We've got an order from a chain of after-school robotics clubs. They want a small four-wheel robot car built round the Arduino Uno R3, because their lessons are written for that board. They own the cars and pay for every repair, so a worn or broken piece has to come off with ordinary hand tools and be replaced on its own. Plan on 4,000 a year. The cars run indoors on floors and printed mats, bump into walls all day, and have to get over 4 mm mat edges. They must follow a line of 19 mm black tape, notice things close to either front corner, look for walls 2 m off over the half circle ahead, and take orders from a handset or a phone.

Each car goes into a locker bay 260 mm long, 170 wide and 140 high, and should weigh under 900 g so that a nine-year-old can carry it. It carries up to 0.3 kg of whatever the kids build on top. With that load it should still do 0.4 m/s on the flat, and it has to turn round inside a 300 mm maze lane. The clubs already have chargers and 7.4 V sets, each a pair of protected 18650 cells, 3 Ah, 18.5 mm across and 68 long. One set should last two hours of lessons; reckon on 9 W on average. The instructor should be able to see the state of charge without a meter.

Remember what we are: a small electronics kit shop. Our moulding press takes nothing over about 80 mm across. The cars are put together by club staff and pupils, so any soldering has to be finished before the parts leave us.

# The design

**What the car has to do at its worst**

At 0.8 kg plus 0.3 kg of load, the car puts 1.1 x 9.81 / 4 = 2.7 N on each wheel. Straight running is easy. With rolling drag at 5 % of weight, each wheel needs 0.54 N / 4 x 0.033 m = 0.0045 N m. The hard case is turning round in the 300 mm lane.

**Turning in the lane**

Steered front wheels come first to mind. With a 79 mm wheelbase and 30 degrees of lock, the turn's centre lies 79 / tan 30 = 137 mm from the car's middle. The outer front corner then sweeps a circle of about 490 mm, so steering is out.

Instead the two sides run at different speeds and the car spins on the spot. Its farthest point, the bumper's nose, is 129.5 mm from the centre, so it sweeps 259 mm.

Spinning drags the tyres sideways. At a friction of 0.8, each tyre resists with 2.16 N on a lever of 39.5 mm, and its drive force works on 63 mm. Each wheel therefore needs about 2.16 x 39.5 / 63 = 1.35 N, or 0.045 N m. The track of 126 mm is wide for the wheelbase in order to keep this low.

**Four motors or two**

With one driven wheel a side and the other idle, the driven wheel would need 0.09 N m. The common yellow TT gearmotor (48 to 1, 200 rpm at 6 V) stalls at 0.08 N m. After about 2 V lost in the driver, a 7 V pack leaves it 5 V and 0.067 N m. Two motors would stall, so each wheel gets its own. The spin exceeds the motor's lasting 0.02 N m, so it may last only a second or two. How many spins in a row the motors stand without overheating is still to be worked out.

At 5 V the wheel turns at 167 rpm, about 7 % less under load. With 66 mm tyres that gives 0.54 m/s.

The two motors of a side share one channel of an L298N. Stalled, they draw 2 x 0.8 = 1.6 A against its 2 A.

**Two flat decks**

A moulded tub would need a tool far beyond an 80 mm press. A single plate with the motors below could hold the servo plate (36 mm), Uno (53), driver (43), battery box (40) and voltmeter (11) in a row. That uses 183 of 226 mm and leaves little room for the pupils' load.

So there are two decks of 3 mm black acrylic, laser cut to one shared outline. Motors and driver sit between them; battery, Uno and servo go on top. Acrylic also insulates the boards, which aluminium sheet would not.

Six brass standoffs, 30 mm long, join the decks. The driver on its spacers with its heat sink stands 3 + 1.6 + 23.5 = 28.1 mm high, so 1.9 mm remains above it. A 20 x 27 mm window there lets the warm air out under the Uno.

The ends are arcs of 73.5 mm about the axles. The waist stays 3.5 mm inboard of the tyres, and a slim ear between the tyres carries the middle standoff on each side.

A bumper of natural rubber rings the lower deck's nose. It reaches 16.5 mm ahead of the deck and 10 mm ahead of the turned head. The loaded car brings 0.5 x 1.1 x 0.54 x 0.54 = 0.16 J to a wall, which should squash the rubber by about 4 mm, so 6 mm remain. In one piece the bumper would be 121 mm wide, too much for the press, so it is moulded as two equal halves, 64 mm across. A step in each half bears on the deck's edge and takes the push, and two M3 screws with locking nuts keep it there.

**Holding the motors and wheels**

Each gearmotor stands on edge against an aluminium block sawn from 15 x 6 mm bar. Two M3 x 30 screws pass through gearbox and block into locking nuts. Two more come up through the deck into the block's tapped foot. Bar needs no mould, and it takes a thread that survives repeated repairs.

The rim is moulded in ABS and the tyre in natural rubber; both fit the press. The rim pushes onto the shaft's flats, with small ribs to grip them, so a wheel change needs no tool. The grip is estimated at 60 N and is still to be tested. The rim clears the motor screws' heads by 1.6 mm.

**Seeing the tape, the corners and the walls**

Three infrared modules hang under the nose, 20 mm apart. With the middle one centred on 19 mm tape, the outer two look at bare floor 10.5 mm beyond its edges. Two infrared modules on the front corners, turned out by 27 degrees, watch for near objects.

Infrared of this kind does not reach 2 m, so an HC-SR04 ultrasonic module does the far looking. Its beam is about 30 degrees wide, and fixed modules would have to number six to cover the half circle. One module on a 9 g servo that pans 90 degrees each way does it.

The servo hangs by its ears through a clear acrylic plate and the deck. A bent acrylic bracket on its horn grips the module's two cans, so the module pulls out by hand.

**Power and leads**

The two cells sit in a bought box with lid and switch across the tail. Its bay is drawn 37.6 mm wide, 18.7 high and 74.8 long for cells that need 37, 18.5 and 68; the 0.2 mm in height is to be tried on a bought box. They hold 7.4 x 3 = 22.2 Wh, or 2.5 hours at 9 W. A small voltmeter behind the box shows the charge.

The Uno's regulator feeds the shield's 5 V side. With the servo stalled, servo, sensors and radio take 0.61 A of its 0.8 A, and the Uno's own draw comes on top. But on a full 8.4 V pack that makes (8.4 - 5) x 0.61 = 2.1 W of heat in the small regulator and its diode, too much to count on for long. The servo therefore needs its own 5 V regulator before release.

A shield on the Uno brings each signal pin out as a row of ground, 5 V and signal. A Bluetooth module and an infrared receiver on the shield take the phone's and the handset's orders.

Sensor and driver leads rise in one bundle behind the servo and arch to the shield, with a slack loop for the head's sweep. The battery and Uno power leads go down through a 9 mm hole inboard of the rear left tyre. A tie clamps them under the deck so that they can't be drawn out to the wheel.

The Uno is held by M2.5 screws. An M3 head, 2.75 mm in radius, would hit the ten-way socket, which starts 2.3 mm from the hole.

**Building and mending**

We solder the boards and the motor leads. The builder bolts each motor to its block and pushes the wheel on in the hand, with the shaft's far end backed, so no push reaches the deck. Bumper halves, motors, driver, line modules and standoffs go on the lower deck. The upper deck is fitted out separately, wired to the driver and screwed down, and then come head, shield, signal leads and cells.

To change a motor, unplug the signal leads, undo six screws and set the upper deck aside; the power leads are long enough. Then free the motor's two terminal screws and the two screws from below. Last, pull off the wheel and unbolt the motor from its block.

**Check against the brief**

- 4,000 a year: not shown. Whether our press can make the 16,000 rims, 16,000 tyres and 8,000 bumper halves is to be worked out.
- Length 260: met, 243 mm over the bumper.
- Width 170: met, 152 mm.
- Height 140: met, about 115 mm over the arched leads.
- Mass under 900 g: 800 g estimated, to be weighed.
- 0.3 kg load: carried, if it is shared between the free deck ahead of and behind the Uno, so that its middle lies between the axles. Even then a hard reversal may lift the nose, and more so with the load over the rear axle. How gently the car's software must reverse the motors to prevent this has yet to be worked out.
- 0.4 m/s loaded: 0.54 m/s calculated, to be tested.
- 300 mm lane: 259 mm swept if the car spins about its middle, which leaves (300 - 259) / 2 = 20.5 mm a side for what it strays. The spin under load is to be tested.
- 4 mm mat edges: the nose clears them, and the climb is to be tested. The lowest point, under the nose, is 6.3 mm up, and 2.3 mm remains as the car comes up to the edge. A ramp of 1 in 10 would ground it.
- Two hours: 2.5 by energy, to be tested. The Uno wants 7 V, so the last of the charge is not usable.
- Tape, corners, 2 m range, handset and phone: provided for, to be tested on the clubs' mats.
- Charge visible: met with the car switched on. The voltmeter reads about 8.4 V when full, and 7 V means recharge.
- Separate repair with hand tools: met for wheels, motors, bumper halves and plug-in modules. A failed driver chip means a new driver board, a miss on which the clubs are still to be asked.
- Wall bumps: to be tested, and the weakest point. The line modules stand 2.5 mm ahead of the deck, and the head, when turned, up to 6.5 mm. Without the bumper they would meet the wall first, and acrylic can crack. The 4 mm of squash is an estimate, and the car's top also tips toward the wall as it stops, so bumps at full speed are to show that the head stays clear. The tail's acrylic edge is bare: a second bumper there would make the car 2 x 129.5 = 259 mm long and leave 1 mm in the locker bay. The tail needs a thinner rubber strip, within the 260 - 243 = 17 mm that are free.

Other trade-offs:
- There are no wheel encoders, and the play in the deck holes lets each motor sit up to 1.3 degrees askew, so the car will not run perfectly straight.
- The jumper plugs have no key and can be put on turned round. On the ultrasonic module that swaps 5 V and ground and can destroy it, so the plugs need keys, or matching marks where bare pins allow none.
- There is no fuse. The cells' own protection ends a short, and the driver chip shuts itself off in a long stall. A weaker short can still overheat a thin lead, so the protection of the leads is missed. Before release the battery's red lead needs a fuse inside the box, beside the switch, as there is no room for one next to the tyre, and the thinner leads to the Uno and the voltmeter need smaller ones where they branch off. Still to be worked out are the ratings, the battery's being above the 4 A that the car draws with all motors stalled, and holders that let a club change a fuse without soldering.
- By the time the chip shuts off, its heat sink can burn a finger, so safety to the touch is missed. Before release, a self-resetting thermal switch on the sink must stop the motors while the sink is still safe to touch. Long stalls and hard driving with a trial car are to show whether any setting does so without also stopping the car in ordinary lessons. The switch's place on the sink and the line that it breaks are still to be worked out.

The model still lacks the fuses, the thermal switch, the servo's regulator, the tail strip and the plugs' keys or marks.

design.py (build123d, millimetres) builds the pieces and their assembly, and ends with product, the parts list, where each made piece names the folder of its shop programs. Its other words: bodies: what moves as one, the first standing still; joins: how the copies of a body hold; joints: a tree, each at 0 in the pose drawn; flexible: thin and springy; rolls: how it runs on the floor; cables: drawn only; order: each copy with the way it comes from, and how far; show: about six seconds of the product at work; comes_out: pulls right out; along: threaded on before the wire is fixed; in_place: wound, tied or threaded where it sits; yearly: how many are made in a year; spec: the ratings, loads, sizes and flows of such a product; drives: what moves each axis; tools: tool points with their payload. Part 1 of 3:

FILE: design.py
"""Four-wheel Arduino robot car. The nose points to -x, the car's left side is -y, the origin lies on the floor amid the wheels."""
import math

from build123d import *


# ---------------------------------------------------------------- sizes
# Fasteners and connectors
M3, M2_5, M2 = 3, 2.5, 2
M3_CLEAR, M3_CLOSE, M2_5_CLEAR, M2_CLEAR = 3.4, 3.2, 2.9, 2.4
M3_NUT_H, M2_5_NUT_H, M2_NUT_H, THIN_NUT_H, LOCK_NUT_H, SUNK_HEAD = 2.4, 2, 1.6, 1.5, 4, 6.72
PITCH = 2.54  # 0.1 inch pin headers
PIN, PIN_GRIP, PIN_HOLE = 0.64, 0.62, 1.0  # square pin, its sprung socket, its plated hole
PIN_OUT, PIN_TAIL, BAR_H, SOCKET_H = 6, 3, 2.5, 8.5
PLUG_L, PLUG_W = 14, 2.5  # crimp housings of the jumper leads
PCB_T, MODULE_T = 1.6, 1.2
SPACER_H, UNO_SPACER_H = 3, 4
WIRE_D, BATTERY_WIRE_D, WIRE_STEP = 1.3, 1.6, 1.7  # 26 AWG for up to 1 A; 22 AWG from the battery

# Wheels
AXLE_X, WHEEL_Y = 39.5, 63
TYRE_D, TYRE_W, TYRE_WALL = 66, 26, 1.8
TREAD_DEPTH, TREAD_REPEATS = 0.8, 24
AXLE_Z = TYRE_D / 2
RIM_D, FLANGE_T = 50, 1.5
BEAD_R, BEAD_STRETCH, BARREL_R, WINDOW_R = 23.3, 0.5, 21.6, 20.3  # bead seat
BEAD_KEYS, KEY_W, KEY_H = 4, 1.2, 0.8
SPOKES, SPOKE_TIP, SPOKE_TAPER, SPOKE_FILLET = 5, 5.2, 10.5, 3
WEB_Z, SPOKE_T, LEDGE_T = 8, 2.2, 1.2
DISH_R, DISH_DEPTH, CAP_R, STUD_R = 8.2, 2.6, 4.5, 5.9
HUB_END, HUB_R, HUB_BORE = -16, 4.2, 3.4  # the hub keeps the rim 1.6 off the motor screws
RIB_T, RIB_H = 1.2, 4
SOCKET_DEPTH, SOCKET_PLAY, SOCKET_DRAFT, SOCKET_LEAD = 8, 0.18, 0.55, 1  # the play is at the mouth
CRUSH, CRUSH_R, CRUSH_PITCH, CRUSH_L = 0.08, 0.2, 2.6, 6
# Tread ribs of one repeat, as (along the tread, across it); the other side is the same, turned half round
TREAD_HOOK = [(-3.5, -1.9), (-0.6, -1.9), (-0.6, 3.1), (3.0, 4.7), (0.6, 7.1), (-3.5, 5.2)]
TREAD_HOOK_GROOVE = [(-2.5, -0.9), (-1.6, -0.9), (-1.6, 3.8), (1.2, 5.0), (0.4, 5.9), (-2.5, 4.6)]
TREAD_OUTER_U = [(-3.8, 14), (-3.8, 9.7), (-0.9, 7.0), (3.8, 9.1), (3.8, 14), (2.8, 14), (2.8, 9.8), (-0.7, 8.2), (-2.8, 10.1), (-2.8, 14)]
TREAD_INNER_U = [(-1.9, 14), (-1.9, 10.5), (-0.5, 9.2), (1.9, 10.3), (1.9, 14), (0.9, 14), (0.9, 10.9), (-0.3, 10.4), (-0.9, 10.9), (-0.9, 14)]
TREAD_U_SHIFT = 4.6

# Decks
DECK_T, DECK_GAP, LOWER_Z = 3, 30, 17.5
LOWER_TOP = LOWER_Z + DECK_T
UPPER_Z = LOWER_TOP + DECK_GAP
UPPER_TOP = UPPER_Z + DECK_T
END_R, HORN_X, HORN_R, WAIST_Y = 73.5, 74.5, 1, 46.5  # the ends are arcs about the axles
EAR_W, EAR_Y = 8, 63
POST_X, POST_Y, POST_AF, POST_THREAD = 82, 55, 4.7, 8
POSTS = [(x, y) for x in (-POST_X, 0, POST_X) for y in (-POST_Y, POST_Y)]
CABLE_HOLE_X, CABLE_HOLE_D = 55, 18
SPARE_HOLE = (97, -20)
LEAD_HOLE, LEAD_HOLE_D = (47, -37), 9  # the battery's and the power plug's leads go under the upper deck here, inboard of the tyre
LEAD_TIE, LEAD_TIE_PITCH, LEAD_TIE_HOLE = (LEAD_HOLE[0], -26), 7.6, 3
VENT_L, VENT_W, VENT_R = 20, 27, 3  # over the driver's heat sink and under the Uno

# Bumper: two equal halves round the lower deck's nose, about the middle of the front axle
BUMPER_R, BUMPER_IN, BUMPER_TURN, BUMPER_SPAN = 90, 65.5, 22, 43  # it reaches 10 past the turned head
BUMPER_LIP, BUMPER_DROP, BUMPER_PLAY, BUMPER_CORNER = 3, 5, 0.1, 3
BUMPER_SCREW_R, BUMPER_SCREW_TURN = 69.5, 13.7  # the inner screws pass between the line modules
BUMPER_HOLES = [(-BUMPER_SCREW_R * math.cos(math.radians(a)), BUMPER_SCREW_R * math.sin(math.radians(a))) for a in (-BUMPER_SCREW_TURN, BUMPER_SCREW_TURN)]
BUMPER_SCREWS = [(-AXLE_X - BUMPER_SCREW_R * math.cos(math.radians(a)), s * BUMPER_SCREW_R * math.sin(math.radians(a)))
                 for s in (-1, 1) for a in (BUMPER_TURN - BUMPER_SCREW_TURN, BUMPER_TURN + BUMPER_SCREW_TURN)]

# TT gearmotors, about their shaft, with the can toward -x
GEARBOX_NOSE, GEARBOX_BACK, GEARBOX_W, GEARBOX_T = 11.3, -26.3, 22.5, 18.8
NECK_END, NECK_T, CAN_END, CAP_END, BUSH_END = -36.5, 17.2, -45, -49.5, -51.3
CAN_D, CAN_T, STRAP_W, STRAP_T, HOOK_X = 20.2, 15.1, 9, 0.7, -32
SHAFT_D, SHAFT_FLATS, SHAFT_OUT = 5.4, 3.7, 9
MOUNT_X, MOUNT_PITCH, LUG_X, PEG_X = -20.5, 17.5, 14.3, -11
TAG_X, TAG_Y = -47.5, 7
TIE_X, TIE_W, TIE_T = -41.5, 2.5, 1
MOTOR_Y = WHEEL_Y + HUB_END + SOCKET_DEPTH - SHAFT_OUT - GEARBOX_T / 2  # the shaft's end meets the floor of the hub's socket
CORNERS = [(-1, -1), (-1, 1), (1, -1), (1, 1)]  # front left, front right, rear left, rear right

# Motor holders
HOLDER_W, HOLDER_T, HOLDER_H = 15, 6, 25
HOLDER_PITCH, HOLDER_TAP, HOLDER_DRILL, TAP_DRILL_D = 9, 8.5, 10.5, 2.5
HOLDER_X, HOLDER_Y = AXLE_X - MOUNT_X, MOTOR_Y - (GEARBOX_T + HOLDER_T) / 2
HOLDER_CROSS = [AXLE_Z - LOWER_TOP + s * MOUNT_PITCH / 2 for s in (-1, 1)]
HOLDER_SCREWS = [(sx * HOLDER_X + s * HOLDER_PITCH / 2, sy * HOLDER_Y) for sx, sy in CORNERS for s in (-1, 1)]

# Motor driver, in its own frame: heat sink at +y
DRIVER_SIZE, DRIVER_PITCH = 43, 37
DRIVER_Z = LOWER_TOP + SPACER_H
DRIVER_HOLES = [(sx * DRIVER_PITCH / 2, sy * DRIVER_PITCH / 2) for sx, sy in CORNERS]
SINK_W, SINK_D, SINK_H, SINK_BASE, SINK_Y = 23, 14, 23.5, 4.4, 7.5
FIN_T, FINS = 1.5, (2.75, 6.75, 10.75)
SINK_PIN_D, SINK_PIN_IN, SINK_PIN_SEAT, SINK_PIN_HOLE, SINK_PIN_PITCH = 2, 5, 1.9, 2.2, 17.5  # two knurled pins solder the sink to the board
SINK_PIN_DEPTH, DRILL_POINT = SINK_PIN_IN + 0.5, 0.3
SINK_PINS = [(s * SINK_PIN_PITCH / 2, SINK_Y + SINK_BASE / 2) for s in (-1, 1)]
BRIDGE_W, BRIDGE_T, BRIDGE_TAB, BRIDGE_HOLE_Z = 20, 5, 1.6, 17.6  # Multiwatt 15
BRIDGE_PINS = [((k - 7) * PITCH / 2, SINK_Y - 4.5 - (0 if k % 2 else 2 * PITCH)) for k in range(15)]
POLE, POLE_HOLE, POLE_Z = 5, 1.3, 3.4  # screw terminals
MOTOR_TERMINALS = [(-17.2, -6.3, -90), (17.2, -6.3, 90)]  # x, y, turn
POWER_TERMINAL, DRIVER_HEADER = (-6.3, -17.2, 0), (8, -18.6, 90)

# Line sensors
LINE_X, LINE_PITCH, LINE_L, LINE_W, LINE_AHEAD = -97, 20, 35, 10, 18.5
LINE_POST, LINE_STUD, LINE_THREAD, LINE_EYE = 5, 6, 4, 3.4
LINE_Z = LOWER_Z - LINE_POST - MODULE_T
LINES = [(LINE_X, k * LINE_PITCH) for k in (-1, 0, 1)]

# Arduino Uno R3, in its own frame: x from the USB edge, y from the power edge
UNO_AT, UNO_Z = (27.3, -33), UPPER_TOP + UNO_SPACER_H
UNO_OUTLINE = [(0, 0), (66.04, 0), (66.04, 2.54), (68.58, 5.08), (68.58, 37.85), (66.04, 40.39), (66.04, 51.82), (64.52, 53.34), (0, 53.34)]
UNO_HOLES = [(13.97, 2.54), (15.24, 50.8), (66.04, 7.62), (66.04, 35.56)]
UNO_SOCKETS = [(30.23, 50.8, 10), (54.61, 50.8, 8), (36.83, 2.54, 8), (57.15, 2.54, 6)]  # middle, pins
USB_Y, USB_W, USB_H, USB_L, USB_OUT = 38.1, 12, 10.9, 16.2, 6.2  # USB type B
JACK_Y, JACK_Z, JACK_OUT, BARREL_D, BARREL_PIN, BARREL_L = 7.6, 6.5, 1.9, 5.5, 2.1, 9  # DC plug 5.5 x 2.1
UNO_BUTTON = (6.5, 49.3)
UNO_SCREWS = [(UNO_AT[0] - b, UNO_AT[1] + a) for a, b in UNO_HOLES]  # M2.5: an M3 head has no room beside the ten-way socket
DC_PLUG_D, DC_PLUG_L, DC_COLLAR, DC_TAIL, DC_DROP = 10.5, 12, 1.5, 17, 4

# Sensor shield, drawn over the car's origin
SHIELD_Z = UNO_Z + PCB_T + SOCKET_H + BAR_H
SHIELD_TOP = SHIELD_Z + PCB_T
SHIELD_OUTLINE = [(-26, -20.5), (29.5, -20.5), (29.5, 34.5), (22, 34.5), (19, 37.5), (-14, 37.5), (-17, 34.5), (-26, 34.5)]
STACK_HEADERS = [(UNO_AT[0] - b, UNO_AT[1] + a + max(n - 8, 0) * PITCH / 2, min(n, 8)) for a, b, n in UNO_SOCKETS]  # Uno R3 pattern, without SDA and SCL
DIGITAL_X, DIGITAL_Y, DIGITAL_STEP = -6.2, -9.7, 11.2
DIGITAL_HEADERS = [(DIGITAL_X, DIGITAL_Y + k * DIGITAL_STEP) for k in range(4)]
DIGITAL_NAMES = ["AREF", "GND", *(f"D{k}" for k in range(13, -1, -1))]
ANALOG_HEADER = (6, 3)
LCD_HEADERS = [(-15.7, 2.3, 7), (-15.7, 23.8, 3)]
SD_HEADER, RANGE_HEADER, I2C_HEADER = (27.5, 3.5), (27.5, 26), (10, 22.5)
RADIO_SOCKET, SPARE_SOCKETS = (3, 22.5), [(9, 30.2), (9, 34)]
SHIELD_TERMINAL, SUPPLY_JUMPER, RESET_BUTTON = (23.8, -14), (16, -13.5), (8.5, -13.8)
SHIELD_HOLES = UNO_SCREWS[1:3]
RADIO_W, RADIO_H = 16, 27.5
RECEIVER_AT, RECEIVER_X, RECEIVER_Y = (-9.2, 34.4), (-12.5, 2.8), (-2.5, 11)
RECEIVER_PINS, RECEIVER_RISE = (-9.7, 6.8), 1.4

# Obstacle sensors, about their screw, looking to -x
OBSTACLE_X, OBSTACLE_Y, OBSTACLE_TURN = -69, 33, 27
OBSTACLE_L, OBSTACLE_W, OBSTACLE_BEHIND, LED_D, LED_Y = 29.5, 14, 6.5, 5, 3.2
OBSTACLE_Z = UPPER_TOP + SPACER_H

# Servo and head, about the pan axis
PAN_X = -95
SERVO_L, SERVO_W, SERVO_AXIS, SERVO_UP, SERVO_DOWN = 22.8, 12.2, 6.1, 6.3, 15.9  # SG90
SERVO_EARS, SERVO_EAR_T, SERVO_PITCH, SERVO_COLLAR, SERVO_PLAY = 32.3, 2.5, 27.8, 4, 0.5
SERVO_MID = SERVO_L / 2 - SERVO_AXIS
NOTCH_W, NOTCH_L = 4.6, 1.4  # lets the servo's fixed lead pass, folded up along its end
SPLINE_D, SPLINE_H = 4.8, 2.8
HORN_REACH, HORN_T, HORN_SCREW_Y = 17, 1.6, 12
SERVO_Z = UPPER_TOP + DECK_T
SERVO_SCREWS = [(PAN_X + SERVO_MID + s * SERVO_PITCH / 2, 0) for s in (-1, 1)]
PLATE_L, PLATE_LEFT, PLATE_RIGHT, PLATE_R = 36, -26.5, 9.5, 3
SLOT_Y, SLOT_L, PLATE_PITCH = -21.5, 28.5, 20
PLATE_SCREWS = [(PAN_X + SERVO_MID + s * PLATE_PITCH / 2, SLOT_Y) for s in (-1, 1)]
FOOT_Z = SERVO_Z + SERVO_UP + SERVO_COLLAR + SPLINE_H + 1
BRACKET_T, BRACKET_W, BRACKET_BEND, BRACKET_FRONT, FOOT_BACK = 2.5, 47, 2.5, -7, 7
EYE_Z, EYE_PITCH, EYE_DIP = 22.5, 26, 5.5
EYE_R = (BRACKET_W - EYE_PITCH) / 2
SONAR_W, SONAR_H, SONAR_CAN_D, SONAR_CAN_L = 45, 20, 16, 12  # HC-SR04
CRYSTAL_L, CRYSTAL_W, CRYSTAL_H, CRYSTAL_Z = 10.4, 3.8, 3.3, 7
SONAR_X = BRACKET_FRONT + BRACKET_T + CRYSTAL_H  # pushed home, the crystal stops against the bracket between the eyes
# The cans push straight into the eyes, each between a V of two lands and a third land on top. A slit from eye to eye lets the top spring by 0.24 at 26 N a mm,
# so that the module goes in and holds with 12 N (3 to 21 N over the laser's scatter), at 14 MPa; a closed eye would be loose or crack
EYE_D, EYE_GRIP, EYE_LANDS, SLIT_Z, SLIT_W = SONAR_CAN_D + 0.4, SONAR_CAN_D - 0.2, (90, 225, 315), 2, 2
SONAR_PIN, SONAR_SLOPE = (3, -8.2), 45  # the header is bent back to clear the foot

# Battery box, about the middle of its floor, with the switch at -y
BOX_X, BOX_W, BOX_L, BOX_H, BOX_WALL, BOX_SEAM = 75.5, 40, 89, 22, 1.2, 14
BOX_PARTITION, BOX_SCREW_Y, BOX_BOSS, CELL_BAY = -31.5, 20, 0.7, 18.7
CELL_D, CELL_L, CELL_X = 18.5, 68, 9.4  # 18650 with its protection board
CELL_Z, CONTACT_T, SPRING_PRESS = BOX_WALL + CELL_D / 2, 0.4, 0.3
SWITCH_X, SWITCH_Z, SWITCH_TRAVEL, KNOB_W, KNOB_H = 1, 11.6, 4, 8, 4
LEAD_X, LEAD_Z, LEAD_W = -11.5, 5.5, 3.5
BOX_SCREWS = [(BOX_X, s * BOX_SCREW_Y) for s in (-1, 1)]

# Voltage display
METER_AT, METER_PITCH, METER_W, METER_L, METER_H = (102.5, -12.5), 27.5, 10.5, 22.6, 6.5
METER_Z, METER_LEAD_HOLE = UPPER_TOP + SPACER_H, 5
METER_SCREWS = [(METER_AT[0], METER_AT[1] + s * METER_PITCH / 2) for s in (-1, 1)]

UP = (Align.CENTER, Align.CENTER, Align.MIN)
DOWN = (Align.CENTER, Align.CENTER, Align.MAX)
CUT = Mode.SUBTRACT


# ---------------------------------------------------------------- features used by several pieces
def block(x, y, z, mode=Mode.ADD):
    """A box between two values on each axis."""
    with Locations((sum(x) / 2, sum(y) / 2, sum(z) / 2)):
        Box(abs(x[1] - x[0]), abs(y[1] - y[0]), abs(z[1] - z[0]), mode=mode)


def rod(start, way, d, length, mode=Mode.ADD):
    """A cylinder from a point along a direction."""
    with Locations(Plane(start, z_dir=way).location):
        Cylinder(d / 2, length, align=UP, mode=mode)


def pin_grid(rows, count, x=0, y=0, turn=0, pitch=PITCH):
    """Pin places of a header: rows across x, count along y, turned and moved to x, y."""
    c, s = math.cos(math.radians(turn)), math.sin(math.radians(turn))
    spots = [((i - (rows - 1) / 2) * pitch, (k - (count - 1) / 2) * pitch) for k in range(count) for i in range(rows)]
    return [(x + u * c - v * s, y + u * s + v * c) for u, v in spots]


def pole_grid(poles, x=0, y=0, turn=0):
    return pin_grid(poles, 1, x, y, turn, POLE)


def angled_pins(x, y, z, rise, count=3):
    """Right-angle header pins that leave a board at height z and point to +x."""
    for _, v in pin_grid(1, count, y=y):
        block((x - PIN / 2, x + PIN / 2), (v - PIN / 2, v + PIN / 2), (z, z + rise))
        block((x - PIN / 2, x + 1.5 + PIN_OUT), (v - PIN / 2, v + PIN / 2), (z + rise - PIN / 2, z + rise + PIN / 2))


# ---------------------------------------------------------------- decks
def deck_sketch(holes):
    """The outline that both decks share, with the standoff and cable holes and the given (places, diameter)."""
    with BuildSketch() as deck:
        with Locations((-AXLE_X, 0), (AXLE_X, 0)):
            Circle(END_R)
        Rectangle(2 * HORN_X, 3 * END_R, mode=CUT)
        Rectangle(2 * HORN_X, 2 * WAIST_Y)
        SlotOverall(2 * EAR_Y, EAR_W, rotation=90)
        fillet([v for v in deck.vertices() if abs(abs(v.Y) - WAIST_Y) < 0.01], 1.5)
        fillet([v for v in deck.vertices() if abs(abs(v.X) - HORN_X) < 0.01 and abs(v.Y) > POST_Y], HORN_R)
        for places, d in [(POSTS, M3_CLEAR), ([(-CABLE_HOLE_X, 0), (CABLE_HOLE_X, 0)], CABLE_HOLE_D), *holes]:
            with Locations(*places):
                Circle(d / 2, mode=CUT)
    return deck.sketch


def servo_window():
    """Window for the servo's body, with a keyhole for each ear screw and a notch for its lead."""
    with BuildSketch() as window:
        with Locations((PAN_X + SERVO_MID, 0)):
            Rectangle(SERVO_L + SERVO_PLAY, SERVO_W + SERVO_PLAY)
            SlotCenterToCenter(SERVO_PITCH, M2_CLEAR)
        with Locations((PAN_X + SERVO_MID + (SERVO_L + SERVO_PLAY) / 2, 0)):
            RectangleRounded(2 * NOTCH_L, NOTCH_W, 0.4)
    return window.sketch


def make_lower_deck():
    with BuildPart() as deck:
        extrude(deck_sketch([(HOLDER_SCREWS, M3_CLOSE), (DRIVER_HOLES + LINES + [SPARE_HOLE] + BUMPER_SCREWS, M3_CLEAR)]), amount=DECK_T)
    return deck.part


def make_bumper():
    """One half of the bumper, pointing to -x; the axle's middle is x = 0 and the deck's top is z = 0."""
    far = 2 * BUMPER_R
    side = far * math.tan(math.radians(BUMPER_SPAN / 2))
    with BuildPart() as bumper:
        with BuildSketch(Plane.XY.offset(-BUMPER_DROP)) as half:
            Circle(BUMPER_R)
            Circle(BUMPER_IN, mode=CUT)
            Polygon((0, 0), (-far, side), (-far, -side), align=None, mode=Mode.INTERSECT)
            fillet([v for v in half.vertices() if math.hypot(v.X, v.Y) > BUMPER_R - 0.01], BUMPER_CORNER)
        extrude(amount=BUMPER_DROP + BUMPER_LIP)
        Cylinder(END_R + BUMPER_PLAY, BUMPER_DROP, align=DOWN, mode=CUT)  # the step that bears on the deck's edge
        with Locations(*BUMPER_HOLES):
            Cylinder(M3_CLEAR / 2, BUMPER_LIP, align=UP, mode=CUT)
    return bumper.part


def make_upper_deck():
    sensors = [(OBSTACLE_X, s * OBSTACLE_Y) for s in (-1, 1)]
    holes = [(BOX_SCREWS + PLATE_SCREWS + sensors, M3_CLEAR), (UNO_SCREWS, M2_5_CLEAR), (METER_SCREWS, M2_CLEAR), ([METER_AT], METER_LEAD_HOLE),
             ([LEAD_HOLE], LEAD_HOLE_D), (pin_grid(2, 1, *LEAD_TIE, pitch=LEAD_TIE_PITCH), LEAD_TIE_HOLE)]
    with BuildPart() as deck:
        extrude(deck_sketch(holes), amount=DECK_T)
        extrude(servo_window(), amount=DECK_T, mode=CUT)
        with BuildSketch():  # vent
            with Locations((SINK_Y + SINK_D / 2, 0)):
                RectangleRounded(VENT_L, VENT_W, VENT_R)
        extrude(amount=DECK_T, mode=CUT)
    return deck.part


def make_lead_tie():
    """Cable tie through the upper deck, whose underside is z = 0: it clamps the four power leads there, so that they can't be drawn out to the tyre.."""
    high = DECK_T + BATTERY_WIRE_D
    with BuildPart() as tie:
        with BuildSketch(Plane.XZ):
            with Locations((0, DECK_T - high / 2)):
                RectangleRounded(LEAD_TIE_PITCH + TIE_T, high + 2 * TIE_T, TIE_T + 0.1)
                RectangleRounded(LEAD_TIE_PITCH - TIE_T, high, 0.1, mode=CUT)
        extrude(amount=TIE_W / 2, both=True)
        block((0.5 - LEAD_TIE_PITCH / 2 - TIE_T, -LEAD_TIE_PITCH / 2 - 3.5), (-2.2, 2.2), (-4.4, 0))  # its ratchet head
    return tie.part


def make_servo_plate():
    with BuildPart() as plate:
        with BuildSketch():
            with Locations((PAN_X + SERVO_MID, (PLATE_LEFT + PLATE_RIGHT) / 2)):
                RectangleRounded(PLATE_L, PLATE_RIGHT - PLATE_LEFT, PLATE_R)
            with Locations((PAN_X + SERVO_MID, SLOT_Y)):
                SlotOverall(SLOT_L, M3_CLEAR, mode=CUT)
        extrude(amount=DECK_T)
        extrude(servo_window(), amount=DECK_T, mode=CUT)
    return plate.part


def bracket_face():
    """The upright of the ultrasonic bracket, from the end of its bend: two sprung eyes with a dip between them."""
    rise = EYE_Z - BRACKET_BEND - BRACKET_T
    with BuildSketch() as eye:
        Circle(EYE_D / 2)
        with Locations(*[Rot(0, 0, turn) * Pos(EYE_GRIP / 2, 0) for turn in EYE_LANDS]):
            Rectangle(1, EYE_D, align=(Align.MIN, Align.CENTER), mode=CUT)
    with BuildSketch() as face:
        Rectangle(BRACKET_W, rise, align=(Align.CENTER, Align.MIN))
        with Locations((-EYE_PITCH / 2, rise), (EYE_PITCH / 2, rise)):
            Circle(EYE_R)
        with Locations((0, rise)):
            Rectangle(EYE_PITCH, 2 * EYE_DIP)
        fillet([v for v in face.vertices() if abs(v.Y - rise - EYE_DIP) < 0.01], 3)
        with Locations((-EYE_PITCH / 2, rise), (EYE_PITCH / 2, rise)):
            add(eye.sketch, mode=CUT)
        with Locations((0, rise + SLIT_Z)):
            Rectangle(EYE_PITCH, SLIT_W, mode=CUT)
    return face.sketch


def make_sonar_bracket():
    outer = BRACKET_BEND + BRACKET_T
    with BuildPart() as bracket:
        with BuildSketch(Plane.XZ):
            with Locations((BRACKET_FRONT + outer, outer)):
                Circle(outer)
                Circle(BRACKET_BEND, mode=CUT)
                Rectangle(outer, outer, align=(Align.MAX, Align.MAX), mode=Mode.INTERSECT)
        extrude(amount=BRACKET_W / 2, both=True)
        block((BRACKET_FRONT + outer, FOOT_BACK), (-BRACKET_W / 2, BRACKET_W / 2), (0, BRACKET_T))
        fillet(bracket.edges().filter_by(Axis.Z).group_by(Axis.X)[-1], 1)
        extrude(Plane.YZ.offset(BRACKET_FRONT) * Pos(0, outer) * bracket_face(), amount=BRACKET_T)
        with Locations(*[(0, k * HORN_SCREW_Y) for k in (-1, 0, 1)]):
            Cylinder(M2_CLEAR / 2, BRACKET_T, align=UP, mode=CUT)
    return bracket.part


# ---------------------------------------------------------------- wheels: the axle is z, the outer face is at +z
def bead_keys():
    """Ribs across the rim's bed, which key the tyre's beads.."""
    with BuildSketch() as keys:
        with PolarLocations(BEAD_R, BEAD_KEYS):
            Rectangle(2 * KEY_H, KEY_W)
    return keys.sketch


def make_rim():
    face, inner, top = TYRE_W / 2, TYRE_W / 2 - FLANGE_T, WEB_Z + SPOKE_T
    floor, tip = top - DISH_DEPTH, BARREL_R + 0.8
    root = SPOKE_TIP / 2 + tip * math.tan(math.radians(SPOKE_TAPER))
    with BuildPart() as rim:
        with BuildSketch(Plane.XY.offset(WEB_Z)) as star:
            with PolarLocations(0, SPOKES):
                Polygon((0, -root), (tip, -SPOKE_TIP / 2), (tip, SPOKE_TIP / 2), (0, root), align=None)
            fillet(sorted(star.vertices(), key=lambda v: math.hypot(v.X, v.Y))[:SPOKES], SPOKE_FILLET)
        extrude(amount=SPOKE_T, taper=5)
        with BuildSketch(Plane.XZ) as section:  # barrel with a flange on each side of the tyre's beads, and the hub
            Polygon((BARREL_R + 0.4, -face), (RIM_D / 2, -face), (RIM_D / 2, -inner - 0.1), (BEAD_R, -inner), (BEAD_R, inner), (RIM_D / 2, inner + 0.1),
                    (RIM_D / 2, face), (BEAD_R + 0.3, face), (BEAD_R + 0.1, face - 0.5), (BARREL_R + 0.5, face - 0.7), (BARREL_R, WEB_Z + LEDGE_T + 0.3),
                    (WINDOW_R + 0.1, WEB_Z + LEDGE_T), (WINDOW_R, WEB_Z), (BARREL_R, WEB_Z), align=None)
            Polygon((0, HUB_END), (HUB_R, HUB_END), (HUB_R + 0.3, floor - 1.8), (DISH_R - 1, floor - 1.8), (DISH_R + 1.2, WEB_Z), (0, WEB_Z), align=None)
            fillet([v for v in section.vertices() if abs(v.X - HUB_R - 0.3) < 0.01], 0.8)
        revolve(axis=Axis.Z)
        with BuildSketch(Plane.XY.offset(WEB_Z)):  # a rib behind each spoke
            with PolarLocations((HUB_R + BARREL_R) / 2, SPOKES):
                Rectangle(BARREL_R - HUB_R + 1.6, RIB_T)
        extrude(amount=-RIB_H, taper=1)
        extrude(bead_keys(), amount=inner + 0.5, both=True)
        with BuildSketch(Plane.XZ):  # dish round the hub cap, and the core of the hub
            Polygon((CAP_R + 0.2, floor), (DISH_R - 1.4, floor), (DISH_R, top), (CAP_R - 0.5, top), (CAP_R, top - 0.5), align=None)
            Polygon((0, HUB_END), (HUB_BORE / 2, HUB_END), (HUB_BORE / 2, HUB_END + SOCKET_DEPTH), (HUB_BORE / 2 - 0.2, WEB_Z), (0, WEB_Z), align=None)
        revolve(axis=Axis.Z, mode=CUT)
        with Locations((0, 0, floor)):
            with PolarLocations(STUD_R, SPOKES):
                Cone(0.7, 0.55, 0.6, align=UP)  # mock wheel nuts
        with BuildSketch(Plane.XY.offset(HUB_END)):  # socket for the TT gearmotor's flatted shaft
            Circle((SHAFT_D + SOCKET_PLAY) / 2)
            Rectangle(SHAFT_FLATS + SOCKET_PLAY, 2 * SHAFT_D, mode=Mode.INTERSECT)
        extrude(amount=SOCKET_DEPTH, taper=SOCKET_DRAFT, mode=CUT)  # it closes on the shaft's end, where its flats take the torque
        with BuildSketch(Plane.XY.offset(HUB_END + SOCKET_DEPTH - CRUSH_L)) as ribs:  # four ribs along the flats spring the hub oval, and hold with about 60 N
            with GridLocations(SHAFT_FLATS + 2 * (CRUSH_R - CRUSH), CRUSH_PITCH, 2, 2):
                Circle(CRUSH_R)
            with GridLocations(0, SHAFT_D + 2 * CRUSH_R, 1, 2):  # two more, size for size on the round, keep the wheel from rocking
                Circle(CRUSH_R)
        extrude(amount=CRUSH_L)
        extrude(ribs.sketch, amount=-SOCKET_LEAD, taper=8)
        with Locations((0, 0, HUB_END)):
            Cone(SHAFT_D / 2 + 0.4, SHAFT_FLATS / 2 - 0.2, SOCKET_LEAD, align=UP, mode=CUT)  # lead-in
    return rim.part


def tread_repeat():
    """The ribs of one repeat of the maze tread, pointing to +x."""
    r, w = TYRE_D / 2, TYRE_W / 2
    with BuildPart() as ribs:
        for side in (1, -1):
            with BuildSketch(Plane.YZ.offset(r - 3.2)):
                Polygon(*[(side * u, side * v) for u, v in TREAD_HOOK], align=None)
                Polygon(*[(side * u, side * v) for u, v in TREAD_HOOK_GROOVE], align=None, mode=CUT)
            extrude(amount=4)
            with BuildSketch(Plane.YZ.rotated((0, 0, side * math.degrees(TREAD_U_SHIFT / r))).offset(r - 3.2)):
                for rib in (TREAD_OUTER_U, TREAD_INNER_U):
                    Polygon(*[(side * u, side * v) for u, v in rib], align=None)
            extrude(amount=4)
        with BuildSketch(Plane.XZ) as layer:
            Polygon((r - 3, 0.6 - w), (r - 1.5, 0.2 - w), (r, 2 - w), (r, w - 2), (r - 1.5, w - 0.2), (r - 3, w - 0.6), (r - 1.4, w - 3), (r - 1.4, 3 - w), align=None)
        revolve(axis=Axis.Z, mode=Mode.INTERSECT)
    return ribs.part


def make_tyre():
    r, w, bead = TYRE_D / 2 - TREAD_DEPTH, TYRE_W / 2, TYRE_W / 2 - FLANGE_T
    seat, lip, hollow = BEAD_R - BEAD_STRETCH, RIM_D / 2 + 0.05, r - TYRE_WALL  # the beads are stretched onto the rim
    with BuildPart() as tyre:
        with BuildSketch(Plane.XZ):
            with BuildLine():
                Polyline((hollow, 0), (hollow, w - 4.2))
                RadiusArc((hollow, w - 4.2), (hollow - 2, w - 2.2), -2)
                Polyline((hollow - 2, w - 2.2), (lip, bead - 1.8), (seat, bead - 1.8), (seat, bead), (lip, bead), (lip, w - 0.3))
                ThreePointArc((lip, w - 0.3), (lip + 2.3, w), (r - 2.4, w - 0.3))
                RadiusArc((r - 2.4, w - 0.3), (r, w - 3), 2.8)
                Line((r, w - 3), (r, 0))
                mirror(about=Plane.XZ)
            make_face()
        revolve(axis=Axis.Z)
        extrude(bead_keys(), amount=w, both=True, mode=CUT)
        with PolarLocations(0, TREAD_REPEATS):
            add(tread_repeat())
    return tyre.part


# ---------------------------------------------------------------- gearmotor (bought) and its holder
def can_section(d, t):
    with BuildSketch(Plane.YZ) as section:
        Circle(d / 2)
        Rectangle(d + 1, t, mode=Mode.INTERSECT)
    return section.sketch


def make_gearbox():
    half = GEARBOX_T / 2
    with BuildPart() as box:
        block((GEARBOX_BACK, GEARBOX_NOSE), (-GEARBOX_W / 2, GEARBOX_W / 2), (-half, half))
        fillet(box.edges().filter_by(Axis.Z).group_by(Axis.X)[-1], 5)
        chamfer(box.faces().sort_by(Axis.Z)[0].edges() + box.faces().sort_by(Axis.Z)[-1].edges(), 0.4)
        extrude(Pos(GEARBOX_BACK) * can_section(GEARBOX_W - 0.2, NECK_T), amount=NECK_END - GEARBOX_BACK)
        extrude(Pos(GEARBOX_BACK) * can_section(CAN_D, CAN_T), amount=NECK_END - GEARBOX_BACK, mode=CUT)
        for s in (-1, 1):  # seam of the two halves
            block((GEARBOX_BACK, GEARBOX_NOSE - 5), (s * GEARBOX_W / 2, s * (GEARBOX_W / 2 - 0.1)), (1.9, 2.2), CUT)
            block((HOOK_X - 1, HOOK_X + 1), (-2, 2), (s * NECK_T / 2, s * (NECK_T / 2 + 1.4)))  # hooks for the strap
        block((GEARBOX_NOSE, LUG_X + 2.5), (-2.5, 2.5), (-1.3, 1.3))
        rod((LUG_X, 0, -half), (0, 0, 1), M3, GEARBOX_T, CUT)
        rod((PEG_X, 0, half), (0, 0, 1), 4, 2)
        rod((PEG_X, 0, half), (0, 0, 1), 1.8, 2, CUT)
        with Locations(*[(MOUNT_X, s * MOUNT_PITCH / 2) for s in (-1, 1)]):
            Cylinder(M3 / 2 + 0.1, GEARBOX_T, mode=CUT)
        with Locations(*[(MOUNT_X - 3.6, s * 5.5, half) for s in (-1, 1)]):
            Cylinder(1.2, 3, mode=CUT)  # wells of the case screws
        with Locations(*[(GEARBOX_NOSE - 3.2, s * 6.5, half) for s in (-1, 1)]):
            Cylinder(0.7, 2, mode=CUT)  # sockets of the pegs that locate the halves
        Cylinder(SHAFT_D / 2 + 0.05, GEARBOX_T, mode=CUT)
    return box.part


def make_motor_can():
    with BuildPart() as can:
        extrude(Pos(GEARBOX_BACK) * can_section(CAN_D, CAN_T), amount=CAN_END - GEARBOX_BACK)
    return can.part


def make_motor_cap():
    with BuildPart() as cap:
        extrude(Pos(CAN_END) * can_section(CAN_D, CAN_T), amount=CAP_END - CAN_END)
        chamfer(cap.faces().sort_by(Axis.X)[0].edges(), 0.8)
        rod((CAP_END, 0, 0), (-1, 0, 0), 9.5, CAP_END - BUSH_END)
        rod((BUSH_END, 0, 0), (-1, 0, 0), 2, 1)  # end of the armature's shaft
        for s in (-1, 1):  # solder tags, on the inboard flat
            block((TAG_X - 1, TAG_X + 1), (s * TAG_Y - 0.2, s * TAG_Y + 0.2), (-CAN_T / 2 + 1, -CAN_T / 2 - 2.5))
    return cap.part


def make_motor_strap():
    inner = NECK_T / 2
    with BuildPart() as strap:
        with BuildSketch(Plane.XZ):
            for grow, mode in ((STRAP_T, Mode.ADD), (0, CUT)):
                with Locations((BUSH_END - grow, 0)):
                    RectangleRounded(-BUSH_END, 2 * (inner + grow), 3 + grow, align=(Align.MIN, Align.CENTER), mode=mode)
            with Locations((HOOK_X + 3, 0)):
                Rectangle(-BUSH_END, 2 * NECK_T, align=(Align.MIN, Align.CENTER), mode=CUT)
        extrude(amount=STRAP_W / 2, both=True)
        block((HOOK_X - 1.1, HOOK_X + 1), (-2.1, 2.1), (-NECK_T, NECK_T), CUT)
        rod((BUSH_END + 1, 0, 0), (-1, 0, 0), 4, 3, CUT)
    return strap.part


def make_motor_tie():
    """Cable tie round the can."""
    across, corner = NECK_T + 2 * STRAP_T, (CAN_D - STRAP_W) / 2
    with BuildPart() as tie:
        with BuildSketch(Plane.YZ.offset(TIE_X)):
            RectangleRounded(CAN_D + 2 * TIE_T, across + 2 * TIE_T, corner + TIE_T)
            RectangleRounded(CAN_D, across, corner, mode=CUT)
        extrude(amount=TIE_W / 2, both=True)
        block((TIE_X - 2.2, TIE_X + 2.2), (-2.2, 2.2), (-across / 2 - 0.5, -across / 2 - 4))  # its ratchet head
    return tie.part


def make_output_shaft():
    reach = GEARBOX_T / 2 + SHAFT_OUT
    with BuildPart() as shaft:
        Cylinder(SHAFT_D / 2, 2 * reach)
        for sx, sz in CORNERS:  # two flats on each end
            block((sx * SHAFT_FLATS / 2, sx * SHAFT_D), (-SHAFT_D, SHAFT_D), (sz * (GEARBOX_T + 1) / 2, sz * reach), CUT)
        with Locations((0, 0, reach), (0, 0, -reach)):
            Cylinder(0.9, 12, mode=CUT)
    return shaft.part


def make_motor_holder():
    with BuildPart() as holder:
        Box(HOLDER_W, HOLDER_T, HOLDER_H, align=UP)
        for z in HOLDER_CROSS:
            rod((0, -HOLDER_T / 2, z), (0, 1, 0), M3_CLEAR, HOLDER_T, CUT)
        with GridLocations(HOLDER_PITCH, 0, 2, 1):
            Cylinder(M3 / 2, HOLDER_TAP, align=UP, mode=CUT)
            Cylinder(TAP_DRILL_D / 2, HOLDER_DRILL, align=UP, mode=CUT)
    return holder.part


# ---------------------------------------------------------------- the two boards that the maker makes
def bare_board(outline, holes):
    with BuildPart() as board:
        with BuildSketch():
            Polygon(*outline, align=None)
            for places, d in holes:
                with Locations(*places):
                    Circle(d / 2, mode=CUT)
        extrude(amount=PCB_T)
    return board.part


DRIVER_OUTLINE = [(sx * DRIVER_SIZE / 2, sy * DRIVER_SIZE / 2) for sx, sy in ((-1, -1), (1, -1), (1, 1), (-1, 1))]


def make_driver_board():
    poles = [p for t in MOTOR_TERMINALS for p in pole_grid(2, *t)] + pole_grid(3, *POWER_TERMINAL)
    return bare_board(DRIVER_OUTLINE, [(DRIVER_HOLES, 3.2), (BRIDGE_PINS + pin_grid(1, 4, *DRIVER_HEADER), PIN_HOLE), (poles, POLE_HOLE), (SINK_PINS, SINK_PIN_HOLE)])


def make_shield_board():
    pins = [p for x, y, n in STACK_HEADERS for p in pin_grid(1, n, x, y)] + [p for at in DIGITAL_HEADERS for p in pin_grid(3, 4, *at)]
    pins += pin_grid(3, 6, *ANALOG_HEADER) + pin_grid(1, 4, *RADIO_SOCKET) + pin_grid(1, 2, *SUPPLY_JUMPER)
    return bare_board(SHIELD_OUTLINE, [(SHIELD_HOLES, 3.2), ([RECEIVER_AT], 2.2), (pins, PIN_HOLE), (pole_grid(2, *SHIELD_TERMINAL), POLE_HOLE)])


def sink_section():
    with BuildSketch() as section:
        Rectangle(SINK_W, SINK_BASE, align=(Align.CENTER, Align.MIN))
        with Locations(*[(s * x, 0) for x in FINS for s in (-1, 1)]):
            Rectangle(FIN_T, SINK_D, align=(Align.CENTER, Align.MIN))
    return section.sketch


def make_heat_sink():
    with BuildPart() as sink:
        extrude(sink_section(), amount=SINK_H)
        rod((0, 0, BRIDGE_HOLE_Z), (0, 1, 0), M3, SINK_BASE, CUT)
        with Locations(*[(x, y - SINK_Y) for x, y in SINK_PINS]):
            Cylinder(SINK_PIN_SEAT / 2, SINK_PIN_DEPTH, align=UP, mode=CUT)
            with Locations((0, 0, SINK_PIN_DEPTH)):
                Cone(SINK_PIN_SEAT / 2, 0, DRILL_POINT * SINK_PIN_SEAT, align=UP, mode=CUT)
    return sink.part


# ---------------------------------------------------------------- bought parts on those boards
def make_bridge_chip():
    with BuildPart() as chip:
        block((-BRIDGE_W / 2, BRIDGE_W / 2), (SINK_Y - BRIDGE_TAB, SINK_Y), (3, BRIDGE_HOLE_Z + 3))
        block((-BRIDGE_W / 2, BRIDGE_W / 2), (SINK_Y - BRIDGE_T, SINK_Y), (3, 13.7))
        rod((0, SINK_Y, BRIDGE_HOLE_Z), (0, -1, 0), 3.75, BRIDGE_TAB, CUT)
        for x, y in BRIDGE_PINS:
            block((x - PIN / 2, x + PIN / 2), (y - PIN / 2, y + PIN / 2), (-PIN_TAIL, 2.6))
            block((x - PIN / 2, x + PIN / 2), (y - PIN / 2, SINK_Y - 3), (2.4, 3.1))
    return chip.part


def make_sink_pin():
    """Its knurled part stands above z = 0, its tail passes through the board.."""
    with BuildPart() as pin:
        rod((0, 0, -PIN_TAIL), (0, 0, 1), SINK_PIN_D, PIN_TAIL + SINK_PIN_IN)
        chamfer(pin.edges().filter_by(GeomType.CIRCLE), 0.3)
    return pin.part


def header_bar(rows, count):
    with BuildPart() as bar:
        Box(rows * PITCH - 0.04, count * PITCH - 0.04, BAR_H, align=UP)
        with Locations(*pin_grid(rows, count)):
            Box(PIN, PIN, BAR_H, align=UP, mode=CUT)
    return bar.part


def header_pins(rows, count):
    with BuildPart() as pins:
        with Locations(*[(x, y, -PIN_TAIL) for x, y in pin_grid(rows, count)]):
            Box(PIN, PIN, PIN_TAIL + BAR_H + PIN_OUT, align=UP)
    return pins.part


def make_radio_socket():
    with BuildPart() as socket:
        Box(PLUG_W, 4 * PITCH + 0.4, SOCKET_H, align=UP)
        with Locations(*pin_grid(1, 4)):
            Box(PIN, PIN, PIN_TAIL, align=DOWN)
        with Locations(*[(x, y, SOCKET_H) for x, y in pin_grid(1, 4)]):
            Box(PIN_GRIP, PIN_GRIP, PIN_OUT + 0.5, align=DOWN, mode=CUT)
    return socket.part


def jumper_plug(count):
    """Crimp housing: the pins enter at z = 0, the wires leave at the top."""
    with BuildPart() as plug:
        Box(PLUG_W, (count - 1) * PITCH + PLUG_W, PLUG_L, align=UP)
        for _, y in pin_grid(1, count):
            block((-PIN_GRIP / 2, PIN_GRIP / 2), (y - PIN_GRIP / 2, y + PIN_GRIP / 2), (0, PIN_OUT), CUT)
            block((-0.85, 0.85), (y - 0.85, y + 0.85), (PIN_OUT, PLUG_L), CUT)
            block((PLUG_W / 2 - 0.3, PLUG_W / 2), (y - 0.7, y + 0.7), (4, 7), CUT)  # latch window
    return plug.part


def make_supply_jumper():
    with BuildPart() as jumper:
        Box(PLUG_W, 2 * PITCH, PIN_OUT + 0.5, align=UP)
        with Locations(*pin_grid(1, 2)):
            Box(PIN_GRIP, PIN_GRIP, PIN_OUT + 0.5, align=UP, mode=CUT)
    return jumper.part


def terminal_housing(poles):
    """5 mm screw terminal; the wires enter from -y."""
    with BuildPart() as housing:
        with BuildSketch(Plane.YZ):
            Polygon((-4, 0), (3.6, 0), (3.6, 6.4), (3.2, 10), (-2.6, 10), (-4, 6.4), align=None)
        extrude(amount=poles * POLE / 2, both=True)
        for x, _ in pole_grid(poles):
            block((x - 1.9, x + 1.9), (-4, 2.4), (1.2, 6), CUT)
            rod((x, 0, 6), (0, 0, 1), 3.8, 4, CUT)
            rod((x, 0, 0), (0, 0, 1), 1, 1.2, CUT)
    return housing.part


def terminal_clamps(poles):
    with BuildPart() as clamps:
        for x, _ in pole_grid(poles):
            block((x - 1.9, x + 1.9), (-2.4, 2.4), (1.2, 6))
            block((x - 1.5, x + 1.5), (-2.4, 2.4), (1.7, 5.2), CUT)
            rod((x, 0, 1.2), (0, 0, -1), 1, 4.8)
            rod((x, 0, 6), (0, 0, 1), 3.5, 3)
            block((x - 2, x + 2), (-0.3, 0.3), (8.2, 9), CUT)
    return clamps.part


# ---------------------------------------------------------------- Arduino Uno R3 (bought); the board's top is z = 0
def make_uno_board():
    with BuildPart() as board:
        with BuildSketch():
            Polygon(*UNO_OUTLINE, align=None)
            with Locations(*UNO_HOLES):
                Circle(1.6, mode=CUT)
        extrude(amount=PCB_T, dir=(0, 0, -1))
    return board.part


def make_uno_sockets():
    with BuildPart() as parts:
        for x, y, n in UNO_SOCKETS:
            with Locations((x, y)):
                Box(n * PITCH, PLUG_W, SOCKET_H, align=UP)
            with Locations(*[(u, v, SOCKET_H) for u, v in pin_grid(n, 1, x, y)]):
                Box(PIN_GRIP, PIN_GRIP, PIN_OUT + 0.5, align=DOWN, mode=CUT)
        block((-JACK_OUT, 1.6), (JACK_Y - 4.5, JACK_Y + 4.5), (0, 10.9))  # power jack
        block((1.6, 11), (JACK_Y - 4.2, JACK_Y + 4.2), (0, JACK_Z))
        rod((1.6, JACK_Y, JACK_Z), (1, 0, 0), 8.4, 9.4)
        rod((-JACK_OUT, JACK_Y, JACK_Z), (1, 0, 0), BARREL_D - 0.04, BARREL_L + 0.5, CUT)
        rod((0, JACK_Y, JACK_Z), (1, 0, 0), BARREL_PIN - 0.1, BARREL_L)
        block((28.5, 64.2), (11.4, 21.4), (0, 3.5))  # ATmega328P in its socket
        block((29, 63.7), (13, 19.8), (3.5, 7))
        block((5.2, 8.8), (14.2, 20.8), (0, 1.7))  # regulator
        block((17.5, 22.5), (32, 37), (0, 1))  # USB bridge
        block((62.4, 67.4), (24.2, 31.8), (0, BAR_H))  # programming headers
        block((14.7, 22.3), (42.5, 47.5), (0, BAR_H))
    return parts.part


def make_uno_metal():
    with BuildPart() as parts:
        block((-USB_OUT, USB_L - USB_OUT), (USB_Y - USB_W / 2, USB_Y + USB_W / 2), (0, USB_H))
        with BuildSketch(Plane.YZ.offset(-USB_OUT)) as mouth:
            with Locations((USB_Y, USB_H / 2)):
                Rectangle(8.5, 7.8)
            chamfer(mouth.vertices().group_by(Axis.Y)[-1], 1.5)
        extrude(amount=9, mode=CUT)
        block((USB_L - USB_OUT - 4.2, USB_L - USB_OUT - 4), (USB_Y - USB_W / 2, USB_Y + USB_W / 2), (USB_H - 0.2, USB_H), CUT)  # seam of the shell's rear flap
        for s in (-1, 1):
            for x in (4.5, 8.3):
                rod((x, USB_Y + s * USB_W / 2, 5.5), (0, -s, 0), 1.8, 0.25, CUT)  # its crimps
        with Locations((18.6, 8.5), (25.1, 8.5)):
            Cylinder(3, 5.4, align=UP)  # electrolytics
        with BuildSketch():
            with Locations((19, 26.5)):
                SlotOverall(11, 4.4)  # crystal
        extrude(amount=3.5)
        with Locations(UNO_BUTTON):
            Box(6, 6, 2, align=UP)
        with Locations(*pin_grid(1, 3, UNO_BUTTON[0] - 3.6, UNO_BUTTON[1], pitch=2)):
            Box(1.2, 0.8, 0.5, align=UP)  # the switch's legs
        block((2.2, 5.2), (16, 19), (0, 0.5))  # the regulator's tab and legs
        with Locations(*pin_grid(1, 3, 9.8, 17.5, pitch=2.3)):
            Box(2, 0.8, 0.6, align=UP)
        block((2.6, 5.8), (25.8, 30.3), (0, 1))  # the USB fuse
        with Locations(*pin_grid(1, 3, 11.5, 46.5, pitch=2.2), (13, 22)):
            Box(1.8, 1, 0.6, align=UP)  # chip resistors and capacitors
        with Locations(*[(x, y, BAR_H) for x, y in pin_grid(2, 3, 64.9, 28) + pin_grid(3, 2, 18.5, 45)]):
            Box(PIN, PIN, PIN_OUT, align=UP)
        add(make_uno_usb_tongue(), mode=CUT)
        add(make_uno_button(), mode=CUT)
    return parts.part


def make_uno_usb_tongue():
    with BuildPart() as tongue:
        block((0.8 - USB_OUT, 9 - USB_OUT), (USB_Y - 2.8, USB_Y + 2.8), (USB_H / 2 - 1.6, USB_H / 2 + 1.6))
        block((9 - USB_OUT, USB_L - USB_OUT - 0.5), (USB_Y - USB_W / 2 + 0.5, USB_Y + USB_W / 2 - 0.5), (0.5, USB_H - 0.5))  # the insulator, in its shell
    return tongue.part


def make_uno_button():
    with BuildPart() as button:
        rod((*UNO_BUTTON, 0.8), (0, 0, 1), 3.2, 2.8)
        rod((*UNO_BUTTON, 0.8), (0, 0, 1), 4.6, 0.8)  # its collar, under the switch's cover
    return button.part


def make_power_plug():
    """Angled DC plug: the barrel points to +y, the tail to +x."""
    with BuildPart() as plug:
        rod((0, 0, 0), (0, -1, 0), DC_PLUG_D, DC_PLUG_L)
        fillet(plug.edges().filter_by(GeomType.CIRCLE).sort_by(Axis.Y)[0], 1.5)
        with BuildSketch(Plane.XZ.offset(DC_COLLAR)):  # groove behind the collar
            Circle(DC_PLUG_D)
            Circle(DC_PLUG_D / 2 - 0.3, mode=CUT)
        extrude(amount=0.5, mode=CUT)
        with BuildSketch(Plane((0, 4.2 - DC_PLUG_L, 0), x_dir=(0, 1, 0), z_dir=(1, 0, 0))):
            RectangleRounded(7.6, DC_PLUG_D - 1, 2)
        with BuildSketch(Plane((DC_TAIL, 4.2 - DC_PLUG_L, -DC_DROP), x_dir=(0, 1, 0), z_dir=(1, 0, 0))):
            RectangleRounded(6, 5.5, 2)
        loft()
        rod((0, 0, 0), (0, 1, 0), BARREL_D, BARREL_L)
        rod((0, 0, 0), (0, 1, 0), BARREL_PIN, BARREL_L, CUT)
    return plug.part


# ---------------------------------------------------------------- sensor modules (bought); each board's underside is z = 0
def module_board(x, y, holes, d, clip=0.4):
    with BuildPart() as board:
        block(x, y, (0, MODULE_T))
        chamfer(board.edges().filter_by(Axis.Z), clip)
        with Locations(*holes):
            Cylinder(d / 2, MODULE_T, align=UP, mode=CUT)
    return board.part


OBSTACLE_FRONT = OBSTACLE_BEHIND - OBSTACLE_L
OBSTACLE_PINS, PIN_RISE = OBSTACLE_BEHIND - 1.8, 3.4
TRIMMER = (-7.8, 3.3)


def make_obstacle_board():
    return module_board((OBSTACLE_FRONT, OBSTACLE_BEHIND), (-OBSTACLE_W / 2, OBSTACLE_W / 2), [(0, 0)], 3.2)

def infrared_lamp(y):
    z = MODULE_T + LED_D / 2 + 0.3
    with BuildPart() as lamp:
        rod((OBSTACLE_FRONT + 3, y, z), (-1, 0, 0), LED_D, 8.6)
        fillet(lamp.edges().filter_by(GeomType.CIRCLE).sort_by(Axis.X)[0], LED_D / 2 - 0.2)
        rod((OBSTACLE_FRONT + 3, y, z), (-1, 0, 0), LED_D + 0.6, 1)
        for s in (-1, 1):
            leg = (y + s * PITCH / 2 - 0.25, y + s * PITCH / 2 + 0.25)
            block((OBSTACLE_FRONT + 3, OBSTACLE_FRONT + 5), leg, (z - 0.25, z + 0.25))
            block((OBSTACLE_FRONT + 4.5, OBSTACLE_FRONT + 5), leg, (MODULE_T, z))
    return lamp.part


def make_obstacle_emitter():
    return infrared_lamp(-LED_Y)


def make_obstacle_chips():
    with BuildPart() as parts:
        add(infrared_lamp(LED_Y))
        block((-9.8, -5.9), (-6, -1.1), (MODULE_T, MODULE_T + 1.6))  # LM393
        block((OBSTACLE_PINS - 1.2, OBSTACLE_PINS + 1.2), (-3.8, 3.8), (MODULE_T, MODULE_T + BAR_H))
    return parts.part


def make_obstacle_trimmer():
    with BuildPart() as trimmer:
        with Locations((*TRIMMER, MODULE_T)):
            Box(7, 6.8, 4.8, align=UP)
        rod((*TRIMMER, MODULE_T + 4.8), (0, 0, -1), 3, 1, CUT)
    return trimmer.part


def make_obstacle_pins():
    top = MODULE_T + 4.8
    with BuildPart() as pins:
        angled_pins(OBSTACLE_PINS, 0, MODULE_T + BAR_H, PIN_RISE - BAR_H)
        rod((*TRIMMER, top - 0.1), (0, 0, -1), 2.9, 0.7)  # the trimmer's rotor
        with Locations((*TRIMMER, top)):
            Box(2.2, 0.5, 1.2, mode=CUT)
            Box(0.5, 2.2, 1.2, mode=CUT)
        with Locations(*[(-14, y, MODULE_T) for _, y in pin_grid(1, 5, pitch=2.5)], (-2, -5.4, MODULE_T), (-2, 5.4, MODULE_T)):
            Box(2, 1.2, 0.7, align=UP)  # chip resistors, capacitors and lamps
        with Locations(*[(x, y, MODULE_T) for x in (-10.4, -5.3) for _, y in pin_grid(1, 4, y=-3.55, pitch=PITCH / 2)]):
            Box(1.2, 0.4, 0.8, align=UP)
    return pins.part


LINE_PINS, LINE_EYE_X = LINE_L - LINE_AHEAD - 1.8, 5.4 - LINE_AHEAD


def make_line_board():
    return module_board((-LINE_AHEAD, LINE_L - LINE_AHEAD), (-LINE_W / 2, LINE_W / 2), [(0, 0)], 3.2, 1.8)


def make_line_sensor():
    with BuildPart() as parts:
        with Locations((LINE_EYE_X, 0)):
            Box(10.2, 5.8, LINE_EYE, align=DOWN)  # TCRT5000, lengthwise, looking down
        chamfer(parts.edges().filter_by(Axis.Z), 1)
        with Locations(*[(LINE_EYE_X + s * 2.2, 0, -LINE_EYE) for s in (-1, 1)]):
            Cylinder(1.5, 1.4, align=DOWN)
        fillet(parts.edges().group_by(Axis.Z)[0], 1.2)
        with Locations((LINE_EYE_X, 0, -LINE_EYE)):
            Box(0.6, 4.4, 1.6, align=DOWN)  # the wall between its lenses
        block((5, 11), (-2, 2), (-1.5, 0))  # Schmitt trigger
        block((LINE_PINS - 1.2, LINE_PINS + 1.2), (-3.8, 3.8), (-BAR_H, 0))
    return parts.part


def make_line_pins():
    with BuildPart() as pins:
        angled_pins(LINE_PINS, 0, -BAR_H, BAR_H - PIN_RISE)
        with Locations(*[(LINE_EYE_X + sx * 2.75, sy * PITCH / 2, MODULE_T) for sx, sy in CORNERS]):
            Cone(0.9, 0.3, 1.2, align=UP)  # solder joints
    return pins.part


def make_receiver_board():
    return module_board(RECEIVER_X, RECEIVER_Y, [(0, 0)], 2.2)


def make_receiver_metal():
    with BuildPart() as parts:
        angled_pins(-RECEIVER_PINS[0], RECEIVER_PINS[1], MODULE_T, RECEIVER_RISE)
        mirror(parts.part, Plane.YZ, mode=Mode.REPLACE)
        block((-7.2, -2.8), (1, 7.5), (MODULE_T, MODULE_T + 6.5))  # VS1838B in its screen
        fillet(parts.edges().filter_by(Axis.X).group_by(Axis.Z)[-1], 1)
        rod((-7.2, 4.25, MODULE_T + 4), (-1, 0, 0), 3.6, 0.7)  # its lens
    return parts.part


def make_radio_board():
    with BuildPart() as board:
        block((-PLUG_W / 2 - MODULE_T, -PLUG_W / 2), (-RADIO_W / 2, RADIO_W / 2), (0.3, 0.3 + RADIO_H))
        block((-PLUG_W / 2, 0), (-6.5, 6.5), (7, RADIO_H))  # the module with its printed aerial
    return board.part


def make_radio_pins():
    with BuildPart() as pins:
        for _, y in pin_grid(1, 4):
            block((-PIN / 2, PIN / 2), (y - PIN / 2, y + PIN / 2), (-PIN_OUT, 3))
        block((-PLUG_W / 2, PLUG_W / 2), (-2 * PITCH, 2 * PITCH), (0, BAR_H))
    return pins.part


def make_meter_board():
    with BuildPart() as board:
        with BuildSketch():
            Rectangle(METER_W, METER_L)
            SlotCenterToCenter(METER_PITCH, 4.6, rotation=90)
            with GridLocations(0, METER_PITCH, 1, 2):
                Circle(1.1, mode=CUT)
        extrude(amount=MODULE_T)
    return board.part


def make_meter_display():
    with BuildPart() as display:
        with Locations((0, 0, MODULE_T)):
            Box(METER_W - 0.4, METER_L, METER_H, align=UP)
        with BuildSketch(Plane.XY.offset(MODULE_T + METER_H)):  # three figures of seven segments
            with GridLocations(0, 7.2, 1, 3):
                Rectangle(7.4, 4.6)
                with GridLocations(3.3, 0, 2, 1):
                    Rectangle(2.5, 3, mode=CUT)
        extrude(amount=-0.2, mode=CUT)
    return display.part


# ---------------------------------------------------------------- ultrasonic board (bought): between the cans, looking to -x
def make_sonar_board():
    with BuildPart() as board:
        block((0, MODULE_T), (-SONAR_W / 2, SONAR_W / 2), (-SONAR_H / 2, SONAR_H / 2))
        for sy, sz in CORNERS:
            rod((0, sy * (SONAR_W / 2 - 1.8), sz * (SONAR_H / 2 - 1.8)), (1, 0, 0), 1.8, MODULE_T, CUT)
    return board.part


def sonar_plug_place():
    return Location((SONAR_PIN[0], 0, SONAR_PIN[1]), (0, 90 + SONAR_SLOPE, 0))


def make_sonar_cans():
    with BuildPart() as cans:
        for s in (-1, 1):
            rod((0, s * EYE_PITCH / 2, 0), (-1, 0, 0), SONAR_CAN_D, SONAR_CAN_L)
        fillet(cans.edges().filter_by(GeomType.CIRCLE).group_by(Axis.X)[0], 0.8)  # their rolled rims lead them into the eyes
        for s in (-1, 1):
            rod((-SONAR_CAN_L, s * EYE_PITCH / 2, 0), (1, 0, 0), SONAR_CAN_D - 3.2, 0.8, CUT)
        with BuildSketch(Plane.YZ):
            with Locations((0, CRYSTAL_Z)):
                SlotOverall(CRYSTAL_L, CRYSTAL_W)
        extrude(amount=-CRYSTAL_H)
    return cans.part
